**Kick-off: tracked unmanned vehicle of variable geometry**

Our robotics laboratory needs a small, remotely driven reconnaissance vehicle whose tracks can change shape to suit the obstacle. Researchers will drive it through buildings and over dry paved ground, and will use it to develop control software. The driver sees only what an on-board camera sends back.

What it must do:

- Climb a 250 mm kerb, and stairs with 150 mm risers and 280 mm treads.
- Drive at 0.25 m/s or more on the flat.
- Run for one hour on its own batteries at a mean draw of 140 W, from a 12 V supply.
- Survive the front end dropping off an edge now and then, without damage to its drives.
- Have an emergency stop within reach on top. It cuts the motors' power, and releasing it must not restart anything. A raised front end must not fall when power goes.

Limits:

- In its flattest shape, no more than 800 mm long, 450 mm wide and 280 mm high.
- No more than 16 kg, so that one person can carry it upstairs.
- It carries the laboratory's standard computer: a 3.5 inch board, 146 by 102 mm, with PC/104 modules stacked on it at 15.24 mm spacing. Ports and boards must stay open to hand, because students will change them.

We build two a year at most. The maker is a university mechanical workshop with one machinist, and there is no money for moulds, dies or other dedicated tooling. Sheet cutting can be sent out. Cost matters moderately: this is a middle-priced research machine, so buy standard motors, bearings and electronics where they exist.

Please come back with a layout, the sizing of every driven axis, and a frank list of what still has to be tested.

---

## What the obstacles ask

The stair's noses lie √(150² + 280²) = 318 mm apart, on a slope of 28°. I set the chassis axles 320 mm apart, so its own run of track spans one pitch. For the kerb, the front wheel must rise until the track's underside is above 250 mm.

I estimate the mass at 12 kg and take 65 N on the front axle, half the weight with a tenth in hand.

## A track that changes shape without going slack

| Choice | Option | Result |
|---|---|---|
| Track shape | Separate flippers outside the main tracks | Another 56 mm wheel each side makes 438 mm into at least 550 mm; the limit is 450 mm |
| | One belt a side, arm of fixed 230 mm length | From level to upright the belt path shortens by 156 mm, which an idler must take up |
| | **One belt a side, arm that tilts and extends** | The arm grows by 94 mm and the belt path stays constant |
| Extension | Ball screw | Runs back under belt pull, so needs a brake |
| | **Trapezoidal screw, 12 × 2 mm** | Locks itself; costs efficiency |
| Tilt | Toothed belt to the pivot | About 1.6 kN of pull at a 30 mm radius, and its own tensioner |
| | **Spur gears in a closed case** | Fixed 41.25 mm centres, no tensioner |

The front axle follows an ellipse whose foci are the two chassis axles. Its distances to them add up to 780 mm. The arm is therefore 230 mm long when level and 324 mm when upright. At 70° the track's underside is 267 mm up, enough to meet the kerb.

The belts are bought T20 polyurethane, 50 mm wide, with 74 teeth. Inner teeth drive and outer teeth grip. The wheels have 19 grooves, and flanges leave 1 mm on each side of the belt.

## Keeping the belts tight on a flexible arm

Software cannot place the axle exactly, so the lead nut pushes the carriage through two springs of 16.3 N/mm each. Compressed by 9 mm, they give 2 × 16.3 × 9 = 293 N, or 73 N in each of four spans. Half a millimetre of error changes a span by only 4 N.

Two fixed 10 mm rods guide the carriage, and two sliding rods of the same thickness carry the front axle. At 8 mm, a landing that slips the clutch would put up to 540 MPa on the fixed rods' roots, and belt pull would bend the upright arm back by up to 7 mm; at 10 mm these are 280 MPa and 3 mm. The screw has one bearing, at its root. Its tip is free in a catch bush and its nut floats, so the arm can bend without bending the screw.

## What each axis needs and gets

| Axis | Needs | Gets |
|---|---|---|
| Tracks | 118 N × sin 28° × 60.5 mm = 3.4 N m for both | 4.9 N m rated each |
| Tilt | 34 N m from the belts upright, at 74 N a span; 65 N × 0.23 m = 15 N m from the weight with the arm level | 20 N m × 48/18 = 53 N m before losses; 48 N m rated |
| Extension | 293 N at work, level; 2 × 16.3 × 15.5 = 505 N with the springs at their stop | 400 N rated, 600 N peak |
| Extension speed | 49 mm/s, upright at 21°/s | 50 mm/s |

The extension motor's 0.15 N m through 4:1 gears and a 2 mm lead would give 1,885 N without losses. The rated 400 N therefore needs only 21% efficiency.

The track motors lie end to end on the rear axle line, which leaves the middle axle free for the arm. Each unit is 131 mm long with its spring brake, and that sets the 274 mm between the side plates. Each drive shaft runs in one bearing at the chassis and one in an outer side bar, so belt pull stays off the gearhead.

## Surviving a drop

Without protection, a landing of 53 N m / 0.23 m = 230 N would reach the tilt gearhead's rating. A clutch in the large gear slips at 65 N m: 12 kN × 0.12 × two faces × 22.6 mm. That is about 280 N on the front axle with the arm level. The gearhead then sees 24 N m, briefly above its rated 20, so its maker must confirm that peak or the clutch be set lower. An absolute encoder on the arm keeps the true angle after a slip.

At slip the teeth carry 65 N m / 30 mm = 2.2 kN. With a form factor of 0.31, that is 2,170 / (15 × 1.25 × 0.31) = 370 MPa, which calls for case-hardened steel.

## Making two a year

With no moulds or dies, most pieces come from bar, plate and sheet.

| Pieces | Material | Process and what it asks |
|---|---|---|
| Side plates, belly, front plate | Aluminium 6061-T6, 2 and 3 mm | Laser cut; fits reamed, screw seats sunk afterwards |
| Wheels | 6061-T6 | Turned; groove corners of 4.2 mm admit an 8 mm cutter |
| Arm cheeks, bars, blocks, gear case | 6061-T6 | Milled, mostly flat with through holes |
| Axles, drive shafts | 42CrMo4 | Turned and ground; relief grooves end the threads |
| Tilt gear and pinion | 16MnCr5 | Hobbed, case-hardened; the pinion's 19 mm shoulders lie below its tooth roots |
| Guide rods | Hardened shaft steel | Ground to 9.96 mm, cut to length, ends tapped |
| Bushes, friction washers | Phosphor bronze | Turned |
| Tray, deck, rack plates | Phenolic laminate | Routed sheet; insulates under the boards |
| Extension motor's lead guard | PETG | Printed |

Motors, gearheads, bearings, belts, lead screw, controllers, batteries, radio and camera are bought.

## Power, stop and wiring

Four 12 V, 3.2 Ah packs hold 154 Wh. They stand behind the deck and lift out upward. Each has a 15 A fuse.

The stop button opens three relays that feed the motor controllers, and they close again only when a separate start button is pressed. The tilt motor's brake then holds the arm: it gives 0.1 N m × 480 × 48/18 = 128 N m before losses, so the clutch's 65 N m is the limit, against 34 N m needed. The screw holds the extension. Shorted motors alone would let the vehicle creep on stairs, so each track motor has a spring brake too: 0.1 N m × 100 = 10 N m a track before losses, where both together need 3.4 N m. Computer and controller logic stay alive.

The controllers lie on the belly with their terminals under two windows in the tray. Leads to the arm hang in loops, and some take a loose turn round the middle axle that winds with the tilt. The camera's plugs are tied to rails that carry them over the front plate.

## Putting it together and getting back in

The arm is built complete with its tilt drive and joined to the left side plate. The floor with controllers, tray and rack follows, then the right plate, the deck, the camera and its transmitter. Wheels, belts, side bars and nuts come next, and the packs last. To change a belt, take off the side bar, raise the arm and draw it in. The computer stands open on the deck.

## Check against the brief

- **Kerb, 250 mm:** reach met, up to 324 mm under the track. The climb isn't shown: whether the centre of gravity gets past the edge, or the belts must grip the kerb's face, has to be worked out, then tested.
- **Stairs:** torque met, 4.0 N m at 14.5 kg against 2 × 4.9 N m. Grip and balance are to be tested: the straight run of 550 mm is 1.7 pitches, so at times it bears on one nose.
- **Speed:** met by calculation, 380 mm × 50 rpm = 0.32 m/s against 0.25 m/s.
- **Running time:** not shown. 154 Wh / 140 W = 1.1 h, but the hour needs 91% of the nominal charge. To be tested with aged packs; if they fall short, larger packs and a larger rack are needed.
- **Size:** met at 684 × 438 × 236 mm, over belts, axle ends and stop button; the limits are 800 × 450 × 280 mm.
- **Mass, 16 kg:** to be weighed. The estimate is 12 kg, and the finished vehicle may come nearer 14.5 kg. The tracks together then need 142 N × sin 28° × 60.5 mm = 4.0 N m, and half the weight is 71 N, or 16 N m on the level arm; the drives still cover both.
- **Landing:** to be tested, clutch setting first.
- **Stop:** met in the circuit for power, restart, arm and tracks.
- **Computer:** met for fit; the deck takes the board and the 15.24 mm stack. Access is met only in part: two ribbon cables hang about 40 mm behind the keyboard and USB ports and must be moved aside for long plugs. Both must be led down over the board's front edge instead; their path and length have to be worked out.
- **Camera:** missed at the kerb; the view elsewhere is to be tested. It tilts with the arm, so it looks 32° down with the arm level and 58° up with it upright. At the kerb, with the arm at 70°, it looks 38° up, so a small servo at its pivot must keep it level, in place of the tape that now binds it to the axle bar. The servo still needs room and control.
- **Workshop and volume:** met for tooling, as nothing needs a mould or die. Gear hobbing and hardening may have to be sent out, and the machinist's hours are not costed. **Cost:** not costed; the parts list has to be priced before release.

Trade-offs, open wherever work is named:

- The rods are slender. When a landing on both wheels slips the clutch, two of them carry about 250 MPa at the root with the arm level and 280 MPa upright. A landing on one wheel can put about twice that on the nearer rod, so a grade that yields well above 560 MPa must be chosen, and needs a proof load. Upright, belt pull can bend the arm back by up to 3 mm.
- With the arm upright, the carriage's guides are only 41 mm apart between centres. Their friction under the belts' side pull has to be worked out, as it takes thrust and disturbs the belt tension.
- If the extension pushes at its rated 400 N with the arm upright, the tilt must hold 53 N m, above its rated 48. The controller must cap the push at 400 × 48/53 = 360 N there.
- At full extension the spring posts clear the front plate by 1.4 mm, which relies on the software limit; a stop sleeve on each fixed rod must be added.
- Only the bearings are sealed, so this is a dry-weather vehicle.

Open points, not yet in the model that follows:

- Levelled camera: this holds up its release.
- Ribbon cables: these can wait until the wiring is laid.
- Stop sleeves and thrust cap: both come before the first powered run.

design.py (build123d, millimetres) builds the pieces and their assembly, and ends with product, the parts list, where each made piece names the folder of its shop programs. Its other words: bodies: what moves as one, the first standing still; joins: how the copies of a body hold; joints: a tree, each at 0 in the pose drawn; stops: copies that meet at the end of a range; couples: gears, screws, belts and cables; springs: their two ends; cables: drawn only; order: each copy with the way it comes from, and how far; show: about six seconds of the product at work; yearly: how many are made in a year; spec: the ratings, loads, sizes and flows of such a product; drives: what moves each axis; tolerances: datums, sizes and fits that matter, by piece. Part 1 of 4:

FILE: design.py
"""A tracked reconnaissance vehicle of variable geometry. x points to the rear, -y is its left side."""
import math
from functools import cache

from build123d import *


# ---- Belts: T20 teeth on both faces, staggered
BELT_PITCH, BELT_TEETH, BELT_W, BELT_BACK = 20, 74, 50, 3
TOOTH_H, TOOTH_ROOT, TOOTH_TIP, FIRST_TOOTH = 5, 10.1, 6.5, 13
WHEEL_TEETH, WHEEL_D = 19, 118.1  # T20 pulley, ISO 17396: the belt's cords run 1.43 above the rim

# ---- Axes
WHEELBASE, AXLE_Z = 320, WHEEL_D / 2 + BELT_BACK + TOOTH_H
TILT, TILT_STOP = 32, 95  # the controller keeps 5 degrees off each stop
TAUT = 780  # arm + rear-to-front axle distance while the belts are taut
STROKE_OUT, TAKE_UP = 90, 3  # with the arm level the carriage can still draw in by the take-up


def arm_length(tilt):
    """The tension law: the front axle lies on an ellipse about the two chassis axles."""
    return (TAUT**2 - WHEELBASE**2) / (2 * (TAUT + WHEELBASE * math.cos(math.radians(tilt))))


def polar(r, angle, centre=(0, 0)):
    return centre[0] + r * math.cos(math.radians(angle)), centre[1] + r * math.sin(math.radians(angle))


def circle_of(r, count, first=0, centre=(0, 0)):
    return [polar(r, first + 360 * k / count, centre) for k in range(count)]


def both(x, y=0):
    return [(-x, y), (x, y)]


def four(x, y, centre=(0, 0)):
    return [(centre[0] + i * x, centre[1] + j * y) for i in (-1, 1) for j in (-1, 1)]


ARM = arm_length(TILT)
OUT = ARM - arm_length(0) + TAKE_UP  # how far the carriage stands from its inner end
MIDDLE, REAR = (0, AXLE_Z), (WHEELBASE, AXLE_Z)
FRONT = polar(ARM, 180 - TILT, MIDDLE)
SIDES = (-1, 1)

# ---- Threads (ISO metric coarse) and bearings (bore, outside, width, inner ring's outside)
PITCH = {3: 0.5, 4: 0.7}
CLEAR = {3: 3.4, 4: 4.5}
SUNK_HEAD = {3: 6.72, 4: 8.96}
BEARINGS = {"30/8": (8, 22, 11, 12.4), "6800": (10, 19, 5, 12.9), "6900": (10, 22, 6, 13.8), "6901": (12, 24, 6, 15.8), "6903": (17, 30, 7, 21.2)}
SLIP, RUN, TIGHT, SHRINK, LEAD_IN = 0.02, 0.04, 0.04, 0.1, 0.5  # clearances and interferences on diameter
SEATS = {name: (outside - 0.01, width) for name, (_, outside, width, _) in BEARINGS.items()}  # M7 seats of the outer rings

# ---- Wheels
WHEEL_W, WHEEL_Y = 56, 172
CORD_R = WHEEL_TEETH * BELT_PITCH / (2 * math.pi)
GROOVE_W, GROOVE_DEPTH, GROOVE_FLANK = 12, 6, 20
GROOVE_R = 4.2
FLANGE_D, FLANGE_BORE, FLANGE_T = 127, 105, 2
RIM_BORE, RIM_DEPTH, WEB_D, WEB_T = 100, 19, 92, 5
WEB_HOLE_D, WEB_HOLES = 25, circle_of(31.5, 6, 20)
HUB_D, HUB_L, HUB_BORE, HUB_BLEND = 31, 16, 19, 3
DRIVE_HUB_D, DRIVE_HUB_OUT = 24, 198  # the rear wheel's hub reaches out to the side bar
HUB_SCREW_AT, KEY_HOLE_D = 22, 5  # its set screw, and the hole in the rim for the hexagon key
RIM_HOLE_D, TOOTH_HOLES, GAP_HOLES = 4, (11.5, 16.7, 21.9), (14.1, 19.3)  # from the wheel's middle plane
HUB_IN, HUB_OUT = WHEEL_Y - HUB_L / 2, WHEEL_Y + HUB_L / 2

# ---- Axles: M10 x 1 ends
AXLE_D, PIVOT_D, AXLE_END, AXLE_THREAD = 10, 12, 219, 11.5
FRONT_AXLE_END = 216
RELIEF_R, RELIEF_W = 4.2, 2
NUT_D, NUT_L, NOSE_D, NOSE_L = 21.5, 9, 13, 1.5  # slit round nuts: 10 N m with a pin spanner, then pinched
NUT_MIDDLE = NOSE_L + NUT_L / 2
NUT_SLIT, NUT_HINGE, NUT_PIN, NUT_TURN = 1, 2.5, 3, 65
NUT_SCREW_X, NUT_SCREW_SEAT, NUT_SCREW_ROOM = 7.9, 3.2, 6
WASHER_D, WASHER_T = 16, 1.2  # DIN 988 support washers on the axles' shoulders
SLEEVE_D = 18

# ---- Chassis
PLATE_Y, PLATE_T = 137, 3  # inner face
PLATE_OUT = PLATE_Y + PLATE_T
BOTTOM_Z, TOP_Z, TAIL_X, NOSE_Z = 42, 160, 339, 110
NOSE_X, CHIN_Z = -36, 31  # behind the middle wheel, the plate is the lid of the tilt gears' case
PLATE_OUTLINE = [(NOSE_X, 52), (-15, CHIN_Z), (28, CHIN_Z), (75, BOTTOM_Z), (TAIL_X, BOTTOM_Z), (TAIL_X, 112), (289, TOP_Z), (118, TOP_Z), (72, NOSE_Z), (-8, NOSE_Z), (NOSE_X, 82)]
WINDOW, WINDOW_R = [(92, 74), (289, 74), (289, 126), (272, 143), (130, 143), (92, 102)], 2
COVER_HOLE, COVER_HOLE_D = (281, 146), 5
BELLY_T, BELLY_FRONT, BELLY_NOTCH = 2, 32, (76, 82)  # the notch clears the tilt drive
FLOOR_Z = BOTTOM_Z + BELLY_T
CROSS, FRONT_CROSS_X, CROSS_HOLES_Y = 10, 82, (-96, 0, 96)
TIE, TIE_D = (318, 98), 8
BAR_Y, BAR_T, BAR_H, BAR_OVER = 201, 6, 29, 21
POCKET_D, POCKET_DEPTH, POCKET_STEP = 19, 2, 20
SPACER_D, SPACER_X = 8, (80, 240)
POCKETS = [(x, 0) for x in range(POCKET_STEP, WHEELBASE, POCKET_STEP) if x not in SPACER_X]
BAR_LIP_D = 16

# ---- Gear motors: 38 mm planetary gearhead, M3 screws on a 31 mm circle, 22 mm pilot
GEARHEAD_D, MOTOR_D, MOTOR_L, ENCODER_D, ENCODER_L = 38, 35, 57, 30, 13
DRIVE_HEAD_L, TILT_HEAD_L, BRAKE_L = 41, 78, 20
PILOT_D, PILOT_L, OUTPUT_D = 22, 5, 10
OUTPUT_SOCKET = OUTPUT_D + 0.1  # the shaft floats in what it drives, and carries torque only
OUTPUT_KEY_W, OUTPUT_KEY_TO, DRIVE_KEY_L, TILT_KEY_L = 3, 6.4, 13, 20  # DIN 6885
FACE_R, TILT_OUTPUT_L = 15.5, 28
FACE_SCREWS, TILT_FACE_SCREWS = circle_of(FACE_R, 4, 45), circle_of(FACE_R, 6, 30)

# ---- Track drive, hidden in the rear wheel
HOUSING_D, HOUSING_FLANGE, HOUSING_BOSS, HOUSING_SEAT = 50, 5, 36, 4
HOUSING_SCREWS = circle_of(21.5, 3, 60)
SHAFT_START, SOCKET_END, COLLAR_D, SEAT_D = 143, 161, 24, 12
RUN_OUT_Y, RUN_OUT_D = 157, 4  # the cross hole in which the socket's keyway ends
KEY_W, KEY_L, KEY_Y, KEY_SUNK, KEYWAY_TO = 4, 28, 182, 2.5, 7.8

# ---- Tilt drive
TILT_M, TILT_GEAR_Z, TILT_PINION_Z, TILT_FACE = 1.25, 48, 18, 15  # case-hardened, and greased in a closed case
TILT_X = TILT_M * (TILT_GEAR_Z + TILT_PINION_Z) / 2
TILT_MOTOR = (TILT_X, AXLE_Z)
GEAR_OUT, GEAR_FLANGE, GEAR_NECK, GEAR_WAIST, GEAR_BORE, GEAR_PILOT = 132, 8, 43, 26, 20, 3
GEAR_SCREWS = circle_of(16, 8, 22.5)
MOUNT_Y, MOUNT_FLOOR, MOUNT_R, MOUNT_TAIL = 103, 9, 35.5, [(56, 28.5), (65, 19.5)]  # about the pivot
MOUNT_LAND = (10, 22)  # the lands on which the arm stops, from and to, across the arm
MOUNT_SCREWS, MOUNT_DOWELS, DOWEL_D = four(8, 24, (42, 0)), [(42, -24), (42, 24)], 4
DOWEL_SLIP_D = DOWEL_D + 0.03
GEAR_ROOM, PINION_ROOM, COLLAR_ROOM = 32.5, 19.5, 21
HUB_COLLAR_D, HUB_COLLAR_RUN = 41, 0.06  # the hub's collar runs in the case's floor, which keeps the pinion parallel to the gear under load
CASE_BUSH_D, CASE_BUSH_L, CASE_BUSH_TIGHT = 45, 6, 0.06
PINION_JOURNAL_D, PINION_JOURNAL_L, PINION_SHOULDER_D, PINION_PLAY = 17, 7, 19, 0.3
PINION_BUSH_D, PINION_BUSH_HEAD = 24, 4
BACKLASH = 0.08
ANGLE_L, ANGLE_HUB_D, ANGLE_HUB_OUT, ANGLE_SCREWS = 12, 18, 6, GEAR_SCREWS[1::4]  # the absolute encoder on the right cheek

# ---- Slip clutch in the tilt gear: a disc spring squeezes the gear's web between two greased bronze washers
SLIP_TORQUE = 65  # N m, set with the nut: 12 kN on two faces of 22.6 mm radius, at a friction of 0.12
CLUTCH_D, CLUTCH_ROOM, CLUTCH_PLAY, BACKING_T, GEAR_WEB, PRESSURE_T = 50, 51, 0.2, 3, 4, 3
LINING_BORE, LINING_T, LINING_STEP = 40, 1, 0.7
NECK_D, NECK_PITCH, NECK_THREAD, NECK_FLATS, NECK_BORE = 25, 1.5, 9, 21, 14
DISC_BORE, DISC_T, DISC_H = 25.4, 3, 3.3  # DIN 2093 A 50, 4.1 high when free
LOCK_NUT_D, LOCK_NUT_FACE, LOCK_NUT_T, LOCK_NUT_SLOT = 38, 32, 7, (4, 5)  # DIN 981 KM 5
HUB_BUSH_D, HUB_BUSH_L = 16, 14

# ---- Arm: u runs from the pivot toward the front axle, x to the left, y up from the arm's plane
ARM_H, ARM_T = 40, 8
CHEEK_Y, CROSS_U, ROOT_U, ROOT_HALF, FRAME_SCREW = 58, 27, 48, 121, 12
CHEEK_OUT, CHEEK_BORE = CHEEK_Y + ARM_T, 21
ROD_D, FIXED_ROD_X, SLIDING_ROD_X = 10, 100, 76
ROOT_PINCH_X, ROOT_SLIT_X, SLIT = 113, 86, 1.2
BOSS_U, BOSS_X, BOSS_H = 37, (90, 116), 18  # sockets of the rods, behind the root bar; the left is of full height and is the tilt's stop
BOSS_L = ROOT_U - BOSS_U
FRONT_U, FRONT_T, FRONT_HALF, FRONT_H, FRONT_CORNER = 209.5, 3, 116, 44, 8
BUSH_D, BUSH_HEAD, BUSH_SPIGOT = 14, 7, 12
END_BUSH_D, END_BUSH_HEAD, END_BUSH_SPIGOT, END_BUSH_BORE = 14, 9, 13, 11  # a catch only: the arm bends round the screw's free tip

# ---- Extension drive: Tr12 x 2 screw and a spur pair, with MoS2 grease on thread, teeth and rods
SCREW_D, LEAD, JOURNAL_D, JOURNAL_U, JOURNAL_BLEND, THREAD_U, TIP_D, ROOT_ROOM = 12, 2, 8, 8, 0.3, 45, 4, 20
THRUST_LIP, THRUST_BOSS = 3, (27, 17)  # the screw's one bearing, a double row of angular contact, sits in a boss of the motor plate
CLIP_D, CLIP_T, CLIP_GROOVE, CLIP_BORE, CLIP_EYES = 23, 1, 1.1, 19, both(3.5, 8.5)  # DIN 472, 22 x 1
SCREW_M, SCREW_GEAR_Z, SCREW_PINION_Z, SHIFT, SCREW_FACE = 1, 48, 12, 0.4, 8
EXT_X = -SCREW_M * (SCREW_GEAR_Z + SCREW_PINION_Z) / 2
SPUR_U, SPUR_HUB, SCREW_GEAR_HUB, SCREW_PINION_HUB, SCREW_PINION_FACE = 9, 8, 18, 10, 9
SPUR_HOLE_D, SPUR_HOLES = 9, circle_of(15, 8)
EXT_MOTOR_D, EXT_MOTOR_L, EXT_SUNK, EXT_PILOT, EXT_SHAFT, EXT_ROOM = 30, 80, 4, 12, 5, 32
EXT_ENCODER_D, EXT_ENCODER_L = 26, 10
EXT_SCREWS = [(0, -11), (0, 11)]
SCREW_LIP_D, FLAT_DEPTH, FLAT_L = 18, 0.5, 5
LOOM_WINDOW_D, LOOM_WINDOW = 26, (33, 0)  # the camera's leads are tied to the rail over it
DUCT_AT, DUCT_D, DUCT_BORE, GUARD_END, GUARD_PLAY = 17.5, 8.6, 5.4, 2, 0.3  # the motor's lead runs back along its can in a duct
EXT_NOTCH, ROOT_NOTCH_D, SLIDER_NOTCH_D = (EXT_X - DUCT_AT, 0), 9, 12
HOME_AT, HOME_D, HOME_PITCH = (-SLIDING_ROD_X, 0), 8, 1  # M8 x 1, IEC 60947-5-2; the sensor faces the steel head of a rod screw

# ---- Belt tensioner: the lead nut floats on two posts, and pushes the carriage through two springs of 16.3 N/mm each
LEAD_NUT_D, LEAD_NUT_L, LEAD_NUT_FLANGE, LEAD_NUT_SLOT = 18, 20, 4, (12, 7)
SPRING_R, SPRING_TURN = 17, 60
SPRING_POSTS = circle_of(SPRING_R, 2, SPRING_TURN)
SPRING_WIRE, SPRING_D, SPRING_COILS, SPRING_FREE, SPRING_L = 2.2, 16.5, 5, 35, 26  # 294 N together, which is 74 N in each span with the arm level
SPRING_REACH, SPRING_GIVE = 5, 6.5  # the carriage follows a slack belt down to 131 N, and yields to a tight one up to 506 N
STEM_D, STEM_STUD, STEM_RELIEF, STEM_STOP_D, STEM_SPIGOT, STEM_HEAD, STEM_SLOT = 6, 9, (3, 1.5), 9, (11, 3), 2.5, (1.2, 1.6)

# ---- Carriage
SLIDER_U, SLIDER_T, SLIDER_SEAT = ROOT_U + ARM_T + 1 + OUT, 10, 5
SLIDER_FRONT = SLIDER_U + SLIDER_T
SLIDER_END = [(102, -ARM_H / 2), (112, -7), (112, 7), (102, ARM_H / 2)]
BLOCK_T, BLOCK_IN, BLOCK_PINCH_X, BLOCK_SCREW = 15, 83, 89, 13
CAP_BORE, CAP_DEPTH, LEAD_NUT_ROOM, BUSH_ROOM = 7.6, 4.2, 23, 14.6
AXLE_BAR_T, AXLE_BAR_H, TAB_HALF, TAB_TOP, TAB_R, ROD_SEAT = 6, 26, 36, 22, 3.5, 3
CLAMP_BACK, CLAMP_FRONT, CLAMP_H, CLAMP_T, CLAMP_CORNER, CLAMP_SCREW, CLAMP_BORE = 7.5, 11, 26, 10, 5, 9, 12.1
CLAMP_X = (-113.5, -38, 38, 113.5)
AXLE_BAR_U = ARM - CLAMP_BACK - AXLE_BAR_T
SLIDING_ROD_U = SLIDER_FRONT - SLIDER_SEAT
FIXED_ROD_L, SLIDING_ROD_L = FRONT_U - BOSS_U, AXLE_BAR_U + ROD_SEAT - SLIDING_ROD_U

CAMERA_W, CAMERA_H, CAMERA_D, CAMERA_PIVOT = 40, 37, 16, (29.5, 18)  # the pivot: ahead of the axle bar, above the arm's plane
BRACKET_T, BRACKET_LOW, BRACKET_EAR, BRACKET_SCREWS = 2, 10, 4, both(10, 16)
TAPE_W, TAPE_T, RED_TAPE_X = 13, 0.3, 14

# ---- The camera's plugs are tied to two rails on the slider bar, which carry them over the front plate
PLUG_D, RAIL_X, RAIL_L, RAIL_W, RAIL_T, RAIL_RISE = 10, (112, -40), 92, 8, 3, 5
RAIL_ARM, RAIL_SCREWS = 37, (-32, -22)  # across, from the rail
RAIL_TIES, TIE_NOTCH = (32, 54, 68, 82), (1, 4)  # along, from the slider bar's middle

# ---- Tray, controllers and relay boards
SHEET_T = 2
TRAY_X, TRAY_HALF, TRAY_POST = (90, 249), 112, 25
TRAY_POSTS = [(x, s * y) for x, y in ((97, 104), (190, 104), (245, 33)) for s in SIDES]
TRAY_Z = FLOOR_Z + TRAY_POST
CONTROLLER, CONTROLLERS, CONTROLLER_SCREWS = (65, 58, 22), four(36, 62, (172, 0)), both(25)
TRAY_SLOT, TRAY_SLOTS = (60, 72), [(x, 0) for x, y in CONTROLLERS if y > 0]  # over the controllers' terminals, for leads and screwdriver
BOARD_T = 1.6
RELAY_BOARD, RELAY_X, RELAY_Y, RELAY_HOLES = (72, 42), (204, 224, 244), -74, both(20, 4)
RELAY_PLUGS = (26, 11, -26.5)  # supply, motor, and the start and stop buttons, along the top edge
FOOT, FOOT_SCREWS = (8, 50, 8), both(10)
RADIO, RADIO_AT, RADIO_SCREWS = (64, 42, 16), (134, 72), both(26)
FUSE, FUSE_AT, FUSE_SCREWS, FUSE_WAYS = (74, 54, 12), (209, 70), both(30), four(9, 20) + four(27, 20)  # four packs in, four rails out

# ---- Battery rack
RACK_X, RACK_BAY, RACK_HALF, RACK_H = 252, 20.5, 112, 78
CROSS_X = [FRONT_CROSS_X, *[RACK_X + (k + 0.5) * (RACK_BAY + SHEET_T) + SHEET_T / 2 for k in (0, 1)]]
RACK_Z = FLOOR_Z + CROSS
RACK_SCREWS = [(y, z) for y in CROSS_HOLES_Y for z in (26, 66)]
RACK_WINDOW, RACK_WINDOWS, RACK_WINDOW_R = (76, 54), both(48, 41), 3.5
RACK_BLOCK_T = 8
PACK, PACK_Y, PAD_T, PAD_L = (20, 86, 76), 48, 2, 30
PULL_STUCK, PULL_FREE, PULL_RISE = 50, 40, 4

# ---- Deck and computer stack: 3.5 inch board, PC/104 bus
DECK_X, DECK_HALF, DECK_T = (122, 253), 136.5, 3
DECK_BLOCK, DECK_BLOCK_X, DECK_BLOCK_SCREW = (30, 12, 8), (140, 237), 10
DECK_SCREWS = [(x, s * (PLATE_Y - DECK_BLOCK[1] / 2)) for x in DECK_BLOCK_X for s in SIDES]
DECK_BLOCK_Z = TOP_Z - DECK_T - DECK_BLOCK[2] / 2
STACK, STACK_BOARD, STACK_HOLES = (187.5, -25), (102, 146), four(47.5, 70)
INCH, PIN = 25.4, 2.54


def pc104(x, y):
    """A point of the PC/104 standard, in inches from the module's corner; its first hole lies over the computer's."""
    return STACK_HOLES[0][0] + (x - 0.2) * INCH, STACK_HOLES[0][1] + (y - 0.2) * INCH


SUPPLY_BOARD, SUPPLY_CORNER = (3.55 * INCH, 3.775 * INCH), pc104(0, 0)
SUPPLY_HOLES = [pc104(0.2, 0.2), pc104(0.35, 3.575), pc104(3.35, 0.2), pc104(3.25, 3.575)]
BUS, BUS_AT, BUS_PLUG_H = (81.5, 5.1), pc104(1.8, 0.45), 6
I2C_SOCKETS, SOCKET_PEG, SOCKET_PEG_D = [(30, 27), (26, 53)], (1.8, 1.4), 1.5  # Micro-MaTch 215079
POSTS = (12, 15.24, 15.24)  # PC/104 modules stand 0.6 inch apart
COMPUTER_Z = TOP_Z + POSTS[0]
INTERFACE_Z = COMPUTER_Z + BOARD_T + POSTS[1]
SUPPLY_Z = INTERFACE_Z + BOARD_T + POSTS[2]
STOP_AT, STOP_BOX, STOP_BASE_H, STOP_SCREWS = (199, 82), (66, 56, 47), 27, both(24)
STOP_LEAD_D, BLUE_TAPE_Y = 12, (63, 101)
START_AT, START_D, START_PITCH, START_L = (154, STOP_AT[1]), 12, 0.75, 12  # the start button, ahead of the stop box
LEVEL, LEVEL_AT, LEVEL_SCREWS = (18, 24, 10), (132, STOP_AT[1]), [(0, -8), (0, 8)]  # compass and inclinometer, 100 mm and more from motors and controllers
DECK_WINDOW, DECK_WINDOW_AT = (70, 90), (STACK[0], -12)  # air for the computer

# ---- Video transmitter
SENDER, SENDER_AT, SENDER_TURN = (42, 38, 4.5), (113.3, 126), 141
CROSS_TAPE_X, LONG_TAPE_Y, AERIAL_Y = -14, 2, 4
AERIAL_BASE, AERIAL_L, AERIAL_BEND, AERIAL_D = 24, 93, 33, 7

BELOW = (Align.CENTER, Align.CENTER, Align.MAX)
ABOVE = (Align.CENTER, Align.CENTER, Align.MIN)


# ---- Features

def bore(d, depth):
    """A flat-bottomed hole down from each current location."""
    Cylinder(d / 2, depth, align=BELOW, mode=Mode.SUBTRACT)


def tapped(m, depth):
    """A blind thread, drilled three pitches deeper."""
    bore(m, depth)
    bore(m - PITCH[m], depth + 3 * PITCH[m])


def countersunk(m):
    CounterSinkHole(CLEAR[m] / 2, SUNK_HEAD[m] / 2, counter_sink_angle=90)


def lead_in(d, size=LEAD_IN):
    Cone(d / 2, d / 2 + size, size, align=BELOW, mode=Mode.SUBTRACT)


def seat(d, depth):
    bore(d, depth)
    lead_in(d)


def on_face(z, points):
    return Locations(*[(x, y, z) for x, y in points])


def facing(way, points):
    return Locations(*[Plane(p, z_dir=way).location for p in points])


def broken(corners):
    """The points of a closed outline; a corner with a third number is chamfered by it."""
    points = []
    for before, (x, y, *c), after in zip(corners[-1:] + corners[:-1], corners, corners[1:] + corners[:1]):
        for other in (before, after) if c else ():
            share = c[0] / math.dist((x, y), other[:2])
            points.append((x + (other[0] - x) * share, y + (other[1] - y) * share))
        if not c:
            points.append((x, y))
    return points


def outline(points, plane=Plane.XY):
    with BuildSketch(plane) as sketch:
        with BuildLine():
            Polyline(points, close=True)
        make_face()
    return sketch.sketch


def turned(profile):
    """Revolves a half section of (radius, z, chamfer) about z."""
    revolve(outline(broken(profile), Plane.XZ), Axis.Z)


def gear_outline(module, teeth, shift=0.0):
    """Involute teeth of 20 degrees, the first on +x."""
    pitch, pressure = module * teeth / 2, math.radians(20)
    base, root, tip = pitch * math.cos(pressure), pitch - (1.25 - shift) * module, pitch + (1 + shift) * module
    thick = (math.pi / 2 + 2 * shift * math.tan(pressure)) * module - BACKLASH

    def half(r):
        roll = math.acos(min(base / r, 1))
        return math.degrees(thick / (2 * pitch) + math.tan(pressure) - pressure - math.tan(roll) + roll)

    foot = max(base, root + 0.25 * module)
    root_half = half(foot) + math.degrees(0.15 * module / root)
    with BuildSketch() as sketch:
        with BuildLine():
            for k in range(teeth):
                mid, step = 360 * k / teeth, 360 / teeth
                for way in SIDES:
                    Line(polar(root, mid + way * root_half), polar(foot, mid + way * half(foot)))
                    ThreePointArc(*[polar(r, mid + way * half(r)) for r in (foot, (foot + tip) / 2, tip)])
                ThreePointArc(*[polar(tip, mid + way * half(tip)) for way in (-1, 0, 1)])
                ThreePointArc(*[polar(root, mid + a) for a in (root_half, step / 2, step - root_half)])
        make_face()
    return sketch.sketch


# ---- Belt

def belt_stretches():
    """Along the cords: where each straight run starts, its length, its heading, and the wheels it leaves and meets."""
    wheels, s, stretches = [MIDDLE, REAR, FRONT], 0, []
    for a, b in zip(wheels, wheels[1:] + wheels[:1]):
        heading = math.degrees(math.atan2(b[1] - a[1], b[0] - a[0])) % 360
        stretches.append((s + math.radians(heading) * CORD_R, math.dist(a, b), heading, a, b))
        s += math.dist(a, b)
    return stretches


def belt_point(s, r):
    """The point s along the belt, r from the line of the axles."""
    s %= BELT_TEETH * BELT_PITCH
    start, run, heading, a, b = [stretch for stretch in belt_stretches() if stretch[0] <= s][-1]
    if s <= start + run:
        return polar(r, heading - 90, polar(s - start, heading, a))
    return polar(r, heading - 90 + math.degrees((s - start - run) / CORD_R), b)


def wheel_turn(axle, near):
    """The turn near that many degrees that lays a groove under each tooth of the belt."""
    start, run, heading = next(stretch[:3] for stretch in belt_stretches() if stretch[4] == axle)
    first = heading - 90 + math.degrees((FIRST_TOOTH - start - run) / CORD_R)
    return min((first + 360 * k / WHEEL_TEETH for k in range(WHEEL_TEETH)), key=lambda a: abs((a - near + 180) % 360 - 180))


def belt_face(land, tip, first):
    """One toothed face of the belt, as a closed outline."""
    length = BELT_TEETH * BELT_PITCH
    bends = [s for start, run, *_ in belt_stretches() for s in (start, start + run)] + [length]
    with BuildSketch() as sketch:
        with BuildLine():
            for k in range(BELT_TEETH):
                s = first + k * BELT_PITCH
                Polyline([belt_point(s + w / 2, r) for w, r in ((-TOOTH_ROOT, land), (-TOOTH_TIP, tip), (TOOTH_TIP, tip), (TOOTH_ROOT, land))])
                a, b = s + TOOTH_ROOT / 2, s + BELT_PITCH - TOOTH_ROOT / 2
                ends = [a, *[t for t in bends if a + 0.5 < t < b - 0.5], b]
                for a, b in zip(ends, ends[1:]):
                    p, middle, q = (belt_point(t, land) for t in (a, (a + b) / 2, b))
                    if math.dist(middle, ((p[0] + q[0]) / 2, (p[1] + q[1]) / 2)) < 0.001:
                        Line(p, q)
                    else:
                        ThreePointArc(p, middle, q)
        make_face()
    return sketch.sketch


@cache
def make_belt():
    inside, outside = WHEEL_D / 2, WHEEL_D / 2 + BELT_BACK
    with BuildPart() as belt:
        extrude(belt_face(outside, outside + TOOTH_H, FIRST_TOOTH - BELT_PITCH / 2), BELT_W / 2, both=True)
        extrude(belt_face(inside, inside - TOOTH_H, FIRST_TOOTH), BELT_W / 2, both=True, mode=Mode.SUBTRACT)
    return belt.part


# ---- Wheels

def hub_diameter(driven):
    return DRIVE_HUB_D if driven else HUB_D


def wheel_profile(driven):
    outside, width = SEATS["6900"]
    boss, face = hub_diameter(driven) / 2, WHEEL_W / 2

    def half(hub):
        centre = [(SEAT_D / 2, hub, LEAD_IN)] if driven else [(HUB_BORE / 2, hub - width), (outside / 2, hub - width), (outside / 2, hub, LEAD_IN)]
        return [*centre, (boss, hub), (boss, WEB_T / 2), (WEB_D / 2, WEB_T / 2), (WEB_D / 2, face - RIM_DEPTH), (RIM_BORE / 2, face - RIM_DEPTH),
                (RIM_BORE / 2, face, LEAD_IN), ((FLANGE_BORE + SHRINK) / 2, face, 0.3), ((FLANGE_BORE + SHRINK) / 2, face - FLANGE_T), (WHEEL_D / 2, face - FLANGE_T)]

    return half(DRIVE_HUB_OUT - WHEEL_Y if driven else HUB_L / 2) + [(r, -z, *c) for r, z, *c in reversed(half(HUB_L / 2))]


def groove_outline():
    """One groove on +x, its flanks drawn on past the rim."""
    rim, slope = WHEEL_D / 2, math.tan(math.radians(GROOVE_FLANK))
    half = [(rim + GROOVE_DEPTH, GROOVE_W / 2 + GROOVE_DEPTH * slope), (rim - GROOVE_DEPTH, GROOVE_W / 2 - GROOVE_DEPTH * slope)]
    with BuildSketch() as groove:
        add(outline(half + [(x, -y) for x, y in reversed(half)]))
        fillet(groove.vertices().group_by(Axis.X)[0], GROOVE_R)
    return groove.sketch


def rim_holes():
    """The front wheel's lightening holes: angle and height of each."""
    step = 360 / WHEEL_TEETH
    return [(step * (k + offset), s * z) for k in range(WHEEL_TEETH) for offset, row in ((0, GAP_HOLES), (0.5, TOOTH_HOLES)) for s in SIDES for z in row]


def wheel(driven=False, drilled=False):
    groove = groove_outline()
    with BuildPart() as part:
        turned(wheel_profile(driven))
        hub = part.edges().filter_by(GeomType.CIRCLE).filter_by(lambda edge: math.isclose(edge.radius, hub_diameter(driven) / 2))
        fillet(hub.filter_by_position(Axis.Z, -WEB_T, WEB_T), HUB_BLEND)
        with BuildSketch():
            with PolarLocations(0, WHEEL_TEETH):
                add(groove)
            with Locations(WEB_HOLES):
                Circle(WEB_HOLE_D / 2)
            if driven:
                Rectangle(KEYWAY_TO, KEY_W, align=(Align.MIN, Align.CENTER))  # DIN 6885 keyway
        extrude(amount=WHEEL_W, both=True, mode=Mode.SUBTRACT)
        if driven:
            with facing((1, 0, 0), [(WHEEL_D / 2, 0, HUB_SCREW_AT)]):
                bore(KEY_HOLE_D, (WHEEL_D - WEB_D) / 2)
                bore(4, WHEEL_D / 2 - KEYWAY_TO + 0.5)
        if drilled:
            with Locations(*[Plane((*polar(WHEEL_D / 2, a), z), z_dir=(*polar(1, a), 0)).location for a, z in rim_holes()]):
                bore(RIM_HOLE_D, (WHEEL_D - WEB_D) / 2)
    return part.part


@cache
def make_rear_wheel():
    return wheel(driven=True)


@cache
def make_middle_wheel():
    return wheel()


@cache
def make_front_wheel():
    return wheel(drilled=True)


@cache
def make_wheel_flange():
    with BuildPart() as flange:
        with BuildSketch():
            Circle(FLANGE_D / 2)
            Circle(FLANGE_BORE / 2, mode=Mode.SUBTRACT)
        extrude(amount=FLANGE_T)
    return flange.part


# ---- Axles, sleeves and nuts

def sleeve_profile(axle, outside, length, nose=None):
    """A spacer tube; its noses bear on a bearing's inner ring only."""
    r = axle / 2 + 0.1
    if not nose:
        return [(r, 0), (outside / 2, 0, 0.3), (outside / 2, length, 0.3), (r, length)]
    return [(r, 0), (nose / 2, 0), (nose / 2, 1), (outside / 2, 1, LEAD_IN), (outside / 2, length - 1, LEAD_IN), (nose / 2, length - 1), (nose / 2, length), (r, length)]


END_PLAY = 0.15
MIDDLE_SHOULDER, FRONT_SHOULDER = PLATE_Y - WASHER_T, PLATE_OUT - WASHER_T
LONG_SLEEVE = sleeve_profile(AXLE_D, SLEEVE_D, HUB_IN - PLATE_OUT, NOSE_D)
BAR_SLEEVE = sleeve_profile(AXLE_D, SLEEVE_D, BAR_Y - HUB_OUT, NOSE_D)
HUB_SLEEVE = sleeve_profile(AXLE_D, NOSE_D, HUB_L - 2 * BEARINGS["6900"][2])
CHEEK_SLEEVE = sleeve_profile(PIVOT_D, 15, MIDDLE_SHOULDER - CHEEK_OUT - END_PLAY)
DRIVE_SPACER_L = BAR_Y - DRIVE_HUB_OUT  # a broad face on the rear wheel's hub, a nose on the side bar's bearing
DRIVE_SPACER = [(AXLE_D / 2 + 0.1, 0), (SLEEVE_D / 2, 0, 0.3), (SLEEVE_D / 2, DRIVE_SPACER_L - 1, 0.3), (NOSE_D / 2, DRIVE_SPACER_L - 1), (NOSE_D / 2, DRIVE_SPACER_L), (AXLE_D / 2 + 0.1, DRIVE_SPACER_L)]


def revolved(profile):
    with BuildPart() as part:
        turned(profile)
    return part.part


@cache
def make_long_sleeve():
    return revolved(LONG_SLEEVE)


@cache
def make_bar_sleeve():
    return revolved(BAR_SLEEVE)


@cache
def make_drive_spacer():
    return revolved(DRIVE_SPACER)


@cache
def make_hub_sleeve():
    return revolved(HUB_SLEEVE)


def make_cheek_sleeve():
    return revolved(CHEEK_SLEEVE)


def threaded_end(end, play):
    """From the axle's seat to its tip: a relief groove, then M10 x 1."""
    r, start = (AXLE_D - play) / 2, end - AXLE_THREAD
    return [(r, start - RELIEF_W), (RELIEF_R, start - RELIEF_W), (RELIEF_R, start), (r, start), (r, end, 0.8), (0, end)]


def mirrored(upper):
    return [(r, -z, *c) for r, z, *c in reversed(upper)] + upper


def axle_profile(shoulder, end):
    """Each nut draws its sleeves and bearings against a shoulder."""
    return mirrored([((PIVOT_D - RUN) / 2, shoulder, 0.2), ((AXLE_D - RUN) / 2, shoulder), *threaded_end(end, RUN)])


MIDDLE_AXLE, FRONT_AXLE = axle_profile(MIDDLE_SHOULDER, AXLE_END), axle_profile(FRONT_SHOULDER, FRONT_AXLE_END)
AXLE_NUT = [(AXLE_D / 2, 0), (NOSE_D / 2, 0), (NOSE_D / 2, NOSE_L), (NUT_D / 2, NOSE_L, LEAD_IN), (NUT_D / 2, NOSE_L + NUT_L, LEAD_IN), (AXLE_D / 2, NOSE_L + NUT_L, LEAD_IN)]


def make_middle_axle():
    return revolved(MIDDLE_AXLE)


def make_front_axle():
    return revolved(FRONT_AXLE)


@cache
def make_axle_nut():
    with BuildPart() as nut:
        turned(AXLE_NUT)
        with Locations((NUT_HINGE - NUT_D / 2, 0)):
            Box(NUT_D, NUT_SLIT, NOSE_L + NUT_L, align=(Align.MIN, Align.CENTER, Align.MIN), mode=Mode.SUBTRACT)
        with facing((0, 1, 0), [(NUT_SCREW_X, NUT_D / 2, NUT_MIDDLE)]):
            bore(NUT_SCREW_ROOM, NUT_D / 2 - NUT_SCREW_SEAT)
            bore(CLEAR[3], NUT_D / 2)
            bore(3, NUT_D)
        with facing((0, 1, 0), [(0, NUT_D / 2, NUT_MIDDLE)]):
            bore(NUT_PIN, NUT_PIN)
    return nut.part


# ---- Track drive. The shaft's z is the distance from the vehicle's middle plane.

COLLAR_Y = PLATE_OUT + HOUSING_SEAT + BEARINGS["6903"][2]
JOURNAL_R = (BEARINGS["6903"][0] + 0.012) / 2  # m5
DRIVE_SHAFT = [(0, SOCKET_END), (OUTPUT_SOCKET / 2, SOCKET_END), (OUTPUT_SOCKET / 2, SHAFT_START, LEAD_IN), (JOURNAL_R, SHAFT_START, LEAD_IN), (JOURNAL_R, COLLAR_Y),
               (10, COLLAR_Y), (10, COLLAR_Y + 0.5), (COLLAR_D / 2, COLLAR_Y + 0.5), (COLLAR_D / 2, HUB_IN, LEAD_IN), ((SEAT_D - SLIP) / 2, HUB_IN),
               ((SEAT_D - SLIP) / 2, DRIVE_HUB_OUT - 0.5, LEAD_IN), ((AXLE_D - SLIP) / 2, DRIVE_HUB_OUT - 0.5), *threaded_end(AXLE_END, SLIP)]
HOUSING_L = HOUSING_SEAT + BEARINGS["6903"][2]
HOUSING = [(PILOT_D / 2, 0, LEAD_IN), (HOUSING_D / 2, 0, LEAD_IN), (HOUSING_D / 2, HOUSING_FLANGE, LEAD_IN), (HOUSING_BOSS / 2, HOUSING_FLANGE), (HOUSING_BOSS / 2, HOUSING_L, LEAD_IN),
           (SEATS["6903"][0] / 2, HOUSING_L, LEAD_IN), (SEATS["6903"][0] / 2, HOUSING_SEAT), (13, HOUSING_SEAT), (13, HOUSING_SEAT - 1.5), (PILOT_D / 2, HOUSING_SEAT - 1.5)]


def output_keyway(start, end):
    with Locations((0, 0, start)):
        Box(OUTPUT_KEY_TO, OUTPUT_KEY_W, end - start, align=(Align.MIN, Align.CENTER, Align.MIN), mode=Mode.SUBTRACT)


@cache
def make_drive_shaft():
    with BuildPart() as shaft:
        turned(DRIVE_SHAFT)
        with BuildSketch(Plane((SEAT_D / 2 - KEY_SUNK, 0, KEY_Y), x_dir=(0, 0, 1), z_dir=(1, 0, 0))):
            SlotOverall(KEY_L, KEY_W)  # DIN 6885 A
        extrude(amount=KEY_W, mode=Mode.SUBTRACT)
        with facing((1, 0, 0), [(COLLAR_D / 2, 0, RUN_OUT_Y)]):
            bore(RUN_OUT_D, COLLAR_D / 2)
        output_keyway(SHAFT_START, RUN_OUT_Y)
    return shaft.part


@cache
def make_bearing_housing():
    with BuildPart() as housing:
        turned(HOUSING)
        with on_face(HOUSING_FLANGE, HOUSING_SCREWS):
            bore(CLEAR[3], HOUSING_FLANGE)
    return housing.part


# ---- Chassis

def about(centre, points):
    return [(centre[0] + x, centre[1] + y) for x, y in points]


PLATE_SUNK = about(REAR, FACE_SCREWS) + [(x + s * DECK_BLOCK_SCREW, DECK_BLOCK_Z) for x in DECK_BLOCK_X for s in SIDES]
PLATE_CLEAR = [(x, FLOOR_Z + CROSS / 2) for x in CROSS_X] + [(x, AXLE_Z) for x in SPACER_X] + [TIE]


def side_plate(left):
    """x as in the vehicle, y its height (downward on the right plate), the outer face on top."""
    with BuildPart() as plate:
        with BuildSketch() as window:
            add(outline(WINDOW))
            fillet(window.vertices(), WINDOW_R)
        with BuildSketch() as shape:
            add(outline(PLATE_OUTLINE))
            fillet(shape.vertices(), WINDOW_R)
        extrude(shape.sketch, PLATE_T)
        extrude(window.sketch, PLATE_T, mode=Mode.SUBTRACT)
        with facing((0, 0, -1), [(*MIDDLE, 0)]):
            seat(AXLE_D, PLATE_T)
        for d, points in ((PILOT_D, [REAR]), (COVER_HOLE_D, [COVER_HOLE]), (3, about(REAR, HOUSING_SCREWS)), (CLEAR[4], PLATE_CLEAR)):
            with on_face(PLATE_T, points):
                Hole(d / 2)
        with on_face(PLATE_T, PLATE_SUNK):
            countersunk(3)
        if left:
            for d, points in ((CLEAR[4], about(MIDDLE, MOUNT_SCREWS)), (DOWEL_SLIP_D, about(MIDDLE, MOUNT_DOWELS)), (PILOT_D, [TILT_MOTOR])):
                with on_face(PLATE_T, points):
                    Hole(d / 2)
        else:
            mirror(about=Plane.XZ, mode=Mode.REPLACE)
    return plate.part


def make_left_side_plate():
    return side_plate(left=True)


def make_right_side_plate():
    return side_plate(left=False)


BELLY_OUTLINE = [(BELLY_FRONT, -BELLY_NOTCH[1]), (BELLY_NOTCH[0], -BELLY_NOTCH[1]), (BELLY_NOTCH[0], -DECK_HALF), (TAIL_X, -DECK_HALF), (TAIL_X, DECK_HALF), (BELLY_FRONT, DECK_HALF)]
BELLY_SCREWS = [(x, y) for x in CROSS_X for y in CROSS_HOLES_Y]
CONTROLLER_HOLES = [p for centre in CONTROLLERS for p in about(centre, CONTROLLER_SCREWS)]


def make_belly():
    with BuildPart() as belly:
        with BuildSketch() as shape:
            add(outline(BELLY_OUTLINE))
            fillet(shape.vertices(), WINDOW_R)
        extrude(amount=BELLY_T)
        with Locations(BELLY_SCREWS):
            Hole(CLEAR[4] / 2)
        with Locations(TRAY_POSTS + CONTROLLER_HOLES):
            Hole(CLEAR[3] / 2)
    return belly.part


END_THREAD, ARM_THREAD, CLAMP_THREAD = 11, 10, 8


@cache
def make_cross_bar():
    with BuildPart() as bar:
        Box(2 * PLATE_Y, CROSS, CROSS)
        with Locations([(y, 0) for y in CROSS_HOLES_Y]):
            Hole(CLEAR[4] / 2)
        for s in SIDES:
            with facing((s, 0, 0), [(s * PLATE_Y, 0, 0)]):
                tapped(4, END_THREAD)
    return bar.part


def tapped_rod(d, length, m, ends=(0, 1)):
    """A round bar from z = 0, with a thread in one end or in both."""
    with BuildPart() as rod:
        Cylinder(d / 2, length, align=ABOVE)
        chamfer(rod.edges().filter_by(GeomType.CIRCLE), LEAD_IN)
        for end in ends:
            with facing((0, 0, 2 * end - 1), [(0, 0, end * length)]):
                tapped(m, END_THREAD)
    return rod.part


def make_tie_rod():
    return tapped_rod(TIE_D, 2 * PLATE_Y, 4)


@cache
def make_bar_spacer():
    return tapped_rod(SPACER_D, BAR_Y - PLATE_OUT, 4)


@cache
def make_side_bar():
    with BuildPart() as bar:
        with Locations((WHEELBASE / 2, 0)):
            Box(WHEELBASE + 2 * BAR_OVER, BAR_H, BAR_T, align=ABOVE)
        with on_face(BAR_T, POCKETS):
            bore(POCKET_D, POCKET_DEPTH)
        with on_face(BAR_T, [(x, 0) for x in SPACER_X]):
            CounterBoreHole(CLEAR[4] / 2, CAP_BORE / 2, CAP_DEPTH)  # the two axles place the bar, and its screws float
        with facing((0, 0, -1), [(0, 0, 0)]):
            seat(AXLE_D, BAR_T)
        with facing((0, 0, -1), [(WHEELBASE, 0, 0)]):
            seat(*SEATS["6800"])
            Hole(BAR_LIP_D / 2)
    return bar.part


# ---- Tilt drive

GEAR_Z = GEAR_OUT - CHEEK_OUT - TILT_FACE  # along the hub, from the left cheek's outer face
LINING_Z = (GEAR_Z - LINING_T, GEAR_Z + GEAR_WEB)
PRESSURE_Z = LINING_Z[1] + LINING_T
DISC_Z = PRESSURE_Z + PRESSURE_T
NECK_END, FLATS_Z = DISC_Z + DISC_H + LOCK_NUT_T, PRESSURE_Z - LINING_T / 2
HUB_BUSH_Z = MIDDLE_SHOULDER - CHEEK_OUT - END_PLAY - HUB_BUSH_L
GEAR_TIP, NECK_R, BACKING_Z = TILT_M * (TILT_GEAR_Z / 2 + 1), (NECK_D - RUN) / 2, LINING_Z[0] - BACKING_T
HUB_COLLAR_R, HUB_COLLAR_Z = (HUB_COLLAR_D - HUB_COLLAR_RUN) / 2, MOUNT_Y + MOUNT_FLOOR - CASE_BUSH_L - CHEEK_OUT
TILT_HUB = [(GEAR_BORE / 2, -GEAR_PILOT), ((SEATS["6901"][0] - SLIP) / 2, -GEAR_PILOT, LEAD_IN), ((SEATS["6901"][0] - SLIP) / 2, 0), (ARM_H / 2, 0, LEAD_IN), (ARM_H / 2, GEAR_FLANGE),
            (GEAR_WAIST / 2, GEAR_FLANGE), (GEAR_WAIST / 2, HUB_COLLAR_Z), (HUB_COLLAR_R, HUB_COLLAR_Z, LEAD_IN), (HUB_COLLAR_R, BACKING_Z), (CLUTCH_D / 2, BACKING_Z, LEAD_IN), (CLUTCH_D / 2, LINING_Z[0]),
            (LINING_BORE / 2 - CLUTCH_PLAY, LINING_Z[0]), (LINING_BORE / 2 - CLUTCH_PLAY, LINING_Z[0] + LINING_STEP), (NECK_R, LINING_Z[0] + LINING_STEP), (NECK_R, NECK_END, 1),
            (HUB_BUSH_D / 2, NECK_END, LEAD_IN), (HUB_BUSH_D / 2, HUB_BUSH_Z), (NECK_BORE / 2, HUB_BUSH_Z), (NECK_BORE / 2, GEAR_NECK), (GEAR_BORE / 2, GEAR_NECK)]
TILT_GEAR = [(NECK_D / 2, 0, LEAD_IN), (GEAR_TIP, 0), (GEAR_TIP, TILT_FACE), (CLUTCH_ROOM / 2, TILT_FACE, LEAD_IN), (CLUTCH_ROOM / 2, GEAR_WEB, 0.4), (NECK_D / 2, GEAR_WEB, 0.3)]
HUB_BUSH = [((PIVOT_D + 0.03) / 2, 0, 0.3), ((HUB_BUSH_D + TIGHT) / 2, 0, 0.3), ((HUB_BUSH_D + TIGHT) / 2, HUB_BUSH_L, 0.3), ((PIVOT_D + 0.03) / 2, HUB_BUSH_L, 0.3)]
CASE_BUSH_IN, CASE_BUSH_OUT = (HUB_COLLAR_D + 0.04) / 2, (CASE_BUSH_D + CASE_BUSH_TIGHT) / 2  # its bore closes to size in the case
CASE_BUSH = [(CASE_BUSH_IN, 0, LEAD_IN), (CASE_BUSH_OUT, 0, 0.3), (CASE_BUSH_OUT, CASE_BUSH_L, 0.3), (CASE_BUSH_IN, CASE_BUSH_L, LEAD_IN)]


def spur_profile(bore_d, tip, face, hub, hub_d, nose=0):
    """A gear's blank: hub, toothed part, and a nose that bears on a bearing's inner ring."""
    r, top = bore_d / 2, hub + face
    low = [(hub_d / 2, 0, 0.3), (hub_d / 2, hub, 0.8) if nose else (hub_d / 2, hub), (tip, hub)]
    high = [(r + 1.8, top, 0.8), (r + 1.8, top + nose)] if nose else []
    return [(r, 0), *low, (tip, top), *high, (r, top + nose, 0.3)]


PINION_FACE, PINION_R = TILT_FACE + 1, (PINION_JOURNAL_D - RUN) / 2
PINION_SHOULDER, PINION_END = (PLATE_Y - MOUNT_Y - MOUNT_FLOOR - PINION_PLAY) / 2 - PINION_BUSH_HEAD, PINION_FACE / 2 + PINION_JOURNAL_L  # from its middle

TILT_PINION = mirrored([(TILT_M * (TILT_PINION_Z / 2 + 1), PINION_FACE / 2), (PINION_SHOULDER_D / 2, PINION_FACE / 2), (PINION_SHOULDER_D / 2, PINION_SHOULDER),
                        (PINION_R, PINION_SHOULDER), (PINION_R, PINION_END, LEAD_IN), (OUTPUT_SOCKET / 2, PINION_END, 0.3)])
THRUST_U = CROSS_U + THRUST_LIP
COLLAR_U = THRUST_U + BEARINGS["30/8"][2]
SCREW_GEAR = spur_profile(JOURNAL_D, SCREW_M * (SCREW_GEAR_Z / 2 + 1 - SHIFT), SCREW_FACE, SPUR_HUB, SCREW_GEAR_HUB, THRUST_U - SPUR_U - SPUR_HUB - SCREW_FACE)
SCREW_PINION = spur_profile(EXT_SHAFT, SCREW_M * (SCREW_PINION_Z / 2 + 1 + SHIFT), SCREW_PINION_FACE, SPUR_HUB - 0.5, SCREW_PINION_HUB)


def teeth(module, count, z, face, shift=0.0):
    """Cuts the gaps between the teeth out of a blank."""
    with BuildSketch(Plane.XY.offset(z)) as gaps:
        Circle(module * (count / 2 + 3))
        add(gear_outline(module, count, shift), mode=Mode.SUBTRACT)
    extrude(gaps.sketch, face, mode=Mode.SUBTRACT)


def make_tilt_hub():
    """Screwed to the left cheek. Its neck centres the gear, and the neck's flats drive the pressure ring."""
    with BuildPart() as hub:
        turned(TILT_HUB)
        with on_face(GEAR_FLANGE, GEAR_SCREWS):
            bore(4, GEAR_FLANGE)
        with on_face(FLATS_Z, both((NECK_FLATS + NECK_D) / 2)):
            Box(NECK_D, NECK_D, NECK_END - FLATS_Z, align=ABOVE, mode=Mode.SUBTRACT)
    return hub.part


def make_hub_bush():
    return revolved(HUB_BUSH)


def make_case_bush():
    return revolved(CASE_BUSH)


def make_tilt_gear():
    with BuildPart() as gear:
        turned(TILT_GEAR)
        teeth(TILT_M, TILT_GEAR_Z, 0, TILT_FACE)
    return gear.part


def make_friction_washer():
    return make_ring(LINING_BORE, CLUTCH_D, LINING_T)


def make_pressure_ring():
    with BuildPart() as ring:
        with BuildSketch() as hole:
            Circle((NECK_D + CLUTCH_PLAY) / 2)
            Rectangle(NECK_FLATS + CLUTCH_PLAY, CLUTCH_D, mode=Mode.INTERSECT)
        Cylinder(CLUTCH_D / 2, PRESSURE_T, align=ABOVE)
        extrude(hole.sketch, PRESSURE_T, mode=Mode.SUBTRACT)
    return ring.part


def make_disc_spring():
    """As squeezed: its outer edge bears on z = 0, its inner edge on the nut."""
    inner, outer, land = DISC_BORE / 2, CLUTCH_D / 2, 1
    return revolved([(inner, DISC_H - DISC_T), (outer - land, 0), (outer, 0), (outer, DISC_T), (inner + land, DISC_H), (inner, DISC_H)])


def make_clutch_nut():
    with BuildPart() as nut:
        turned([(NECK_D / 2, 0), (LOCK_NUT_FACE / 2, 0), (LOCK_NUT_D / 2, 1.7), (LOCK_NUT_D / 2, LOCK_NUT_T, LEAD_IN), (NECK_D / 2, LOCK_NUT_T)])
        with PolarLocations(LOCK_NUT_D / 2, 4):
            Box(*LOCK_NUT_SLOT, LOCK_NUT_T, align=ABOVE, mode=Mode.SUBTRACT)
    return nut.part


def make_tilt_pinion():
    """Its two journals run in the mount and in the side plate, so no tooth force reaches the gearhead."""
    with BuildPart() as pinion:
        turned(TILT_PINION)
        teeth(TILT_M, TILT_PINION_Z, -PINION_FACE / 2, PINION_FACE)
        output_keyway(-PINION_END, PINION_END)
    return pinion.part


MOUNT_L = PLATE_Y - MOUNT_Y
MOUNT_TOP = [(0, MOUNT_R), *[polar(across, 90 - TILT_STOP, polar(BOSS_U, 180 - TILT_STOP)) for across in MOUNT_LAND], *MOUNT_TAIL]
MOUNT_FACE_SCREWS = about((TILT_X, 0), TILT_FACE_SCREWS)


def make_tilt_mount():
    """The gear case, about the pivot. The motor bears on z = 0, the rim on the side plate, and the hub's collar runs in a bush in the floor."""
    with BuildPart() as mount:
        with BuildSketch():
            with BuildLine():
                Polyline(*MOUNT_TOP, *[(x, -y) for x, y in reversed(MOUNT_TOP)])
                ThreePointArc((0, -MOUNT_R), (-MOUNT_R, 0), (0, MOUNT_R))
            make_face()
        extrude(amount=MOUNT_L)
        for x, room, way in ((0, GEAR_ROOM, COLLAR_ROOM), (TILT_X, PINION_ROOM, PILOT_D / 2)):
            with on_face(MOUNT_L, [(x, 0)]):
                bore(2 * room, MOUNT_L - MOUNT_FLOOR)
                Hole(way)
        with on_face(MOUNT_FLOOR, [(0, 0)]):
            seat(CASE_BUSH_D, CASE_BUSH_L)
        with on_face(MOUNT_FLOOR, MOUNT_FACE_SCREWS):
            countersunk(3)
        with on_face(MOUNT_L, MOUNT_SCREWS):
            tapped(4, END_THREAD)
        with on_face(MOUNT_L, MOUNT_DOWELS):
            bore(DOWEL_D, END_THREAD)
    return mount.part


# ---- Arm

CHEEK_SUNK = [(CROSS_U + ARM_T / 2, s * FRAME_SCREW) for s in SIDES]


@cache
def make_cheek():
    """x along the arm, the outer face on top."""
    with BuildPart() as cheek:
        with BuildSketch():
            Circle(ARM_H / 2)
            Rectangle(ROOT_U, ARM_H, align=(Align.MIN, Align.CENTER))
        extrude(amount=ARM_T)
        with on_face(ARM_T, [(0, 0)]):
            seat(*SEATS["6901"])
            Hole(CHEEK_BORE / 2)
        with Locations(GEAR_SCREWS):
            Hole(CLEAR[4] / 2)
        with on_face(ARM_T, CHEEK_SUNK):
            countersunk(4)
        with facing((1, 0, 0), [(ROOT_U, s * FRAME_SCREW, ARM_T / 2) for s in SIDES]):
            tapped(4, ARM_THREAD)
    return cheek.part


def make_motor_plate():
    """The belts press the screw's bearing against the lip."""
    width, height = THRUST_BOSS
    with BuildPart() as plate:
        Box(2 * CHEEK_Y, ARM_H, ARM_T, align=ABOVE)
        Box(width, ARM_H, height, align=ABOVE)
        with on_face(height, [(0, 0)]):
            seat(SEATS["30/8"][0], height - THRUST_LIP)
            Hole(SCREW_LIP_D / 2)
        with on_face(COLLAR_U - CROSS_U + CLIP_GROOVE, [(0, 0)]):
            bore(CLIP_D, CLIP_GROOVE)
        with Locations(LOOM_WINDOW):
            Hole(LOOM_WINDOW_D / 2)
        with on_face(ARM_T, [(EXT_X, 0)]):
            bore(EXT_ROOM, EXT_SUNK)
            Hole(EXT_PILOT / 2)
        with facing((0, 0, -1), [(EXT_X + x, y, 0) for x, y in EXT_SCREWS]):
            countersunk(3)
        for s in SIDES:
            with facing((s, 0, 0), [(s * CHEEK_Y, k * FRAME_SCREW, ARM_T / 2) for k in SIDES]):
                tapped(4, ARM_THREAD)
    return plate.part


ROOT_SUNK = four(CHEEK_Y + ARM_T / 2, FRAME_SCREW)


def pinch(x, z, way):
    """A pinch screw's hole across a slit: clear on the side of the head, tapped on the other."""
    with facing((0, way, 0), [(x, way * ARM_H / 2, z)]):
        bore(4, ARM_H)
        bore(CLEAR[4], ARM_H / 2)


def make_root_bar():
    with BuildPart() as bar:
        Box(2 * ROOT_HALF, ARM_H, ARM_T, align=ABOVE)
        for side, height in zip(SIDES, (BOSS_H, ARM_H)):
            with Locations((side * sum(BOSS_X) / 2, 0)):
                Box(BOSS_X[1] - BOSS_X[0], height, BOSS_L, align=BELOW)
        for d, points in ((ROOT_ROOM, [(0, 0)]), (EXT_ROOM, both(EXT_X)), (ROOT_NOTCH_D, [EXT_NOTCH]), (HOME_D, [HOME_AT])):
            with Locations(points):
                Hole(d / 2)
        with on_face(ARM_T, ROOT_SUNK):
            countersunk(4)
        with on_face(ARM_T, both(FIXED_ROD_X)):
            seat(ROD_D, ARM_T + BOSS_L)
        with on_face(ARM_T, both((ROOT_SLIT_X + ROOT_HALF) / 2)):
            Box(ROOT_HALF - ROOT_SLIT_X, SLIT, ARM_T + BOSS_L, align=BELOW, mode=Mode.SUBTRACT)
        for s in SIDES:
            pinch(s * ROOT_PINCH_X, ARM_T / 2, -1)
    return bar.part


@cache
def make_fixed_rod():
    return tapped_rod(ROD_D - RUN, FIXED_ROD_L, 3, ends=(1,))


@cache
def make_sliding_rod():
    return tapped_rod(ROD_D - RUN, SLIDING_ROD_L, 4)


FRONT_OUTLINE = broken([(-FRONT_HALF, -FRONT_H / 2, FRONT_CORNER), (FRONT_HALF, -FRONT_H / 2, FRONT_CORNER), (FRONT_HALF, FRONT_H / 2), (-FRONT_HALF, FRONT_H / 2)])


def make_front_plate():
    with BuildPart() as plate:
        with BuildSketch() as shape:
            add(outline(FRONT_OUTLINE))
            fillet(shape.vertices(), 1)
        extrude(amount=FRONT_T)
        with Locations(both(SLIDING_ROD_X)):
            Hole(BUSH_SPIGOT / 2)
        Hole(END_BUSH_SPIGOT / 2)
        with on_face(FRONT_T, both(FIXED_ROD_X)):
            countersunk(3)
    return plate.part


def bush_profile(bore_d, head_d, head, spigot):
    """The head lies under z = 0, the spigot in a plate."""
    return [(bore_d / 2, -head, 0.3), (head_d / 2, -head, 0.3), (head_d / 2, 0), ((spigot + TIGHT) / 2, 0), ((spigot + TIGHT) / 2, FRONT_T, 0.3), (bore_d / 2, FRONT_T)]


PLATE_BUSH = bush_profile(ROD_D + 0.03, BUSH_D, BUSH_HEAD, BUSH_SPIGOT)  # its bore closes to size in the plate
SCREW_BUSH = bush_profile(END_BUSH_BORE, END_BUSH_D, END_BUSH_HEAD, END_BUSH_SPIGOT)
PINION_BUSH = bush_profile(PINION_JOURNAL_D + 0.03, PINION_BUSH_D, PINION_BUSH_HEAD, PILOT_D)
BLOCK_BUSH_L = SLIDER_T + BLOCK_T  # it reaches back through the slider bar
BLOCK_BUSH = [(ROD_D / 2, 0, 0.3), ((BUSH_D - SLIP) / 2, 0, 0.3), ((BUSH_D - SLIP) / 2, BLOCK_BUSH_L, 0.3), (ROD_D / 2, BLOCK_BUSH_L, 0.3)]


@cache
def make_plate_bush():
    return revolved(PLATE_BUSH)


def make_screw_bush():
    return revolved(SCREW_BUSH)


@cache
def make_pinion_bush():
    return revolved(PINION_BUSH)


@cache
def make_block_bush():
    return revolved(BLOCK_BUSH)


def make_screw_gear():
    with BuildPart() as gear:
        turned(SCREW_GEAR)
        teeth(SCREW_M, SCREW_GEAR_Z, SPUR_HUB, SCREW_FACE, -SHIFT)
        with on_face(SPUR_HUB + SCREW_FACE, SPUR_HOLES):
            bore(SPUR_HOLE_D, SCREW_FACE)
        with facing((1, 0, 0), [(SCREW_GEAR_HUB / 2, 0, SPUR_HUB / 2)]):
            bore(4, SCREW_GEAR_HUB / 2)
    return gear.part


def make_screw_pinion():
    with BuildPart() as pinion:
        turned(SCREW_PINION)
        teeth(SCREW_M, SCREW_PINION_Z, SPUR_HUB - 0.5, SCREW_PINION_FACE, SHIFT)
        with facing((1, 0, 0), [(SCREW_PINION_HUB / 2, 0, SPUR_HUB / 2)]):
            bore(3, SCREW_PINION_HUB / 2)
    return pinion.part
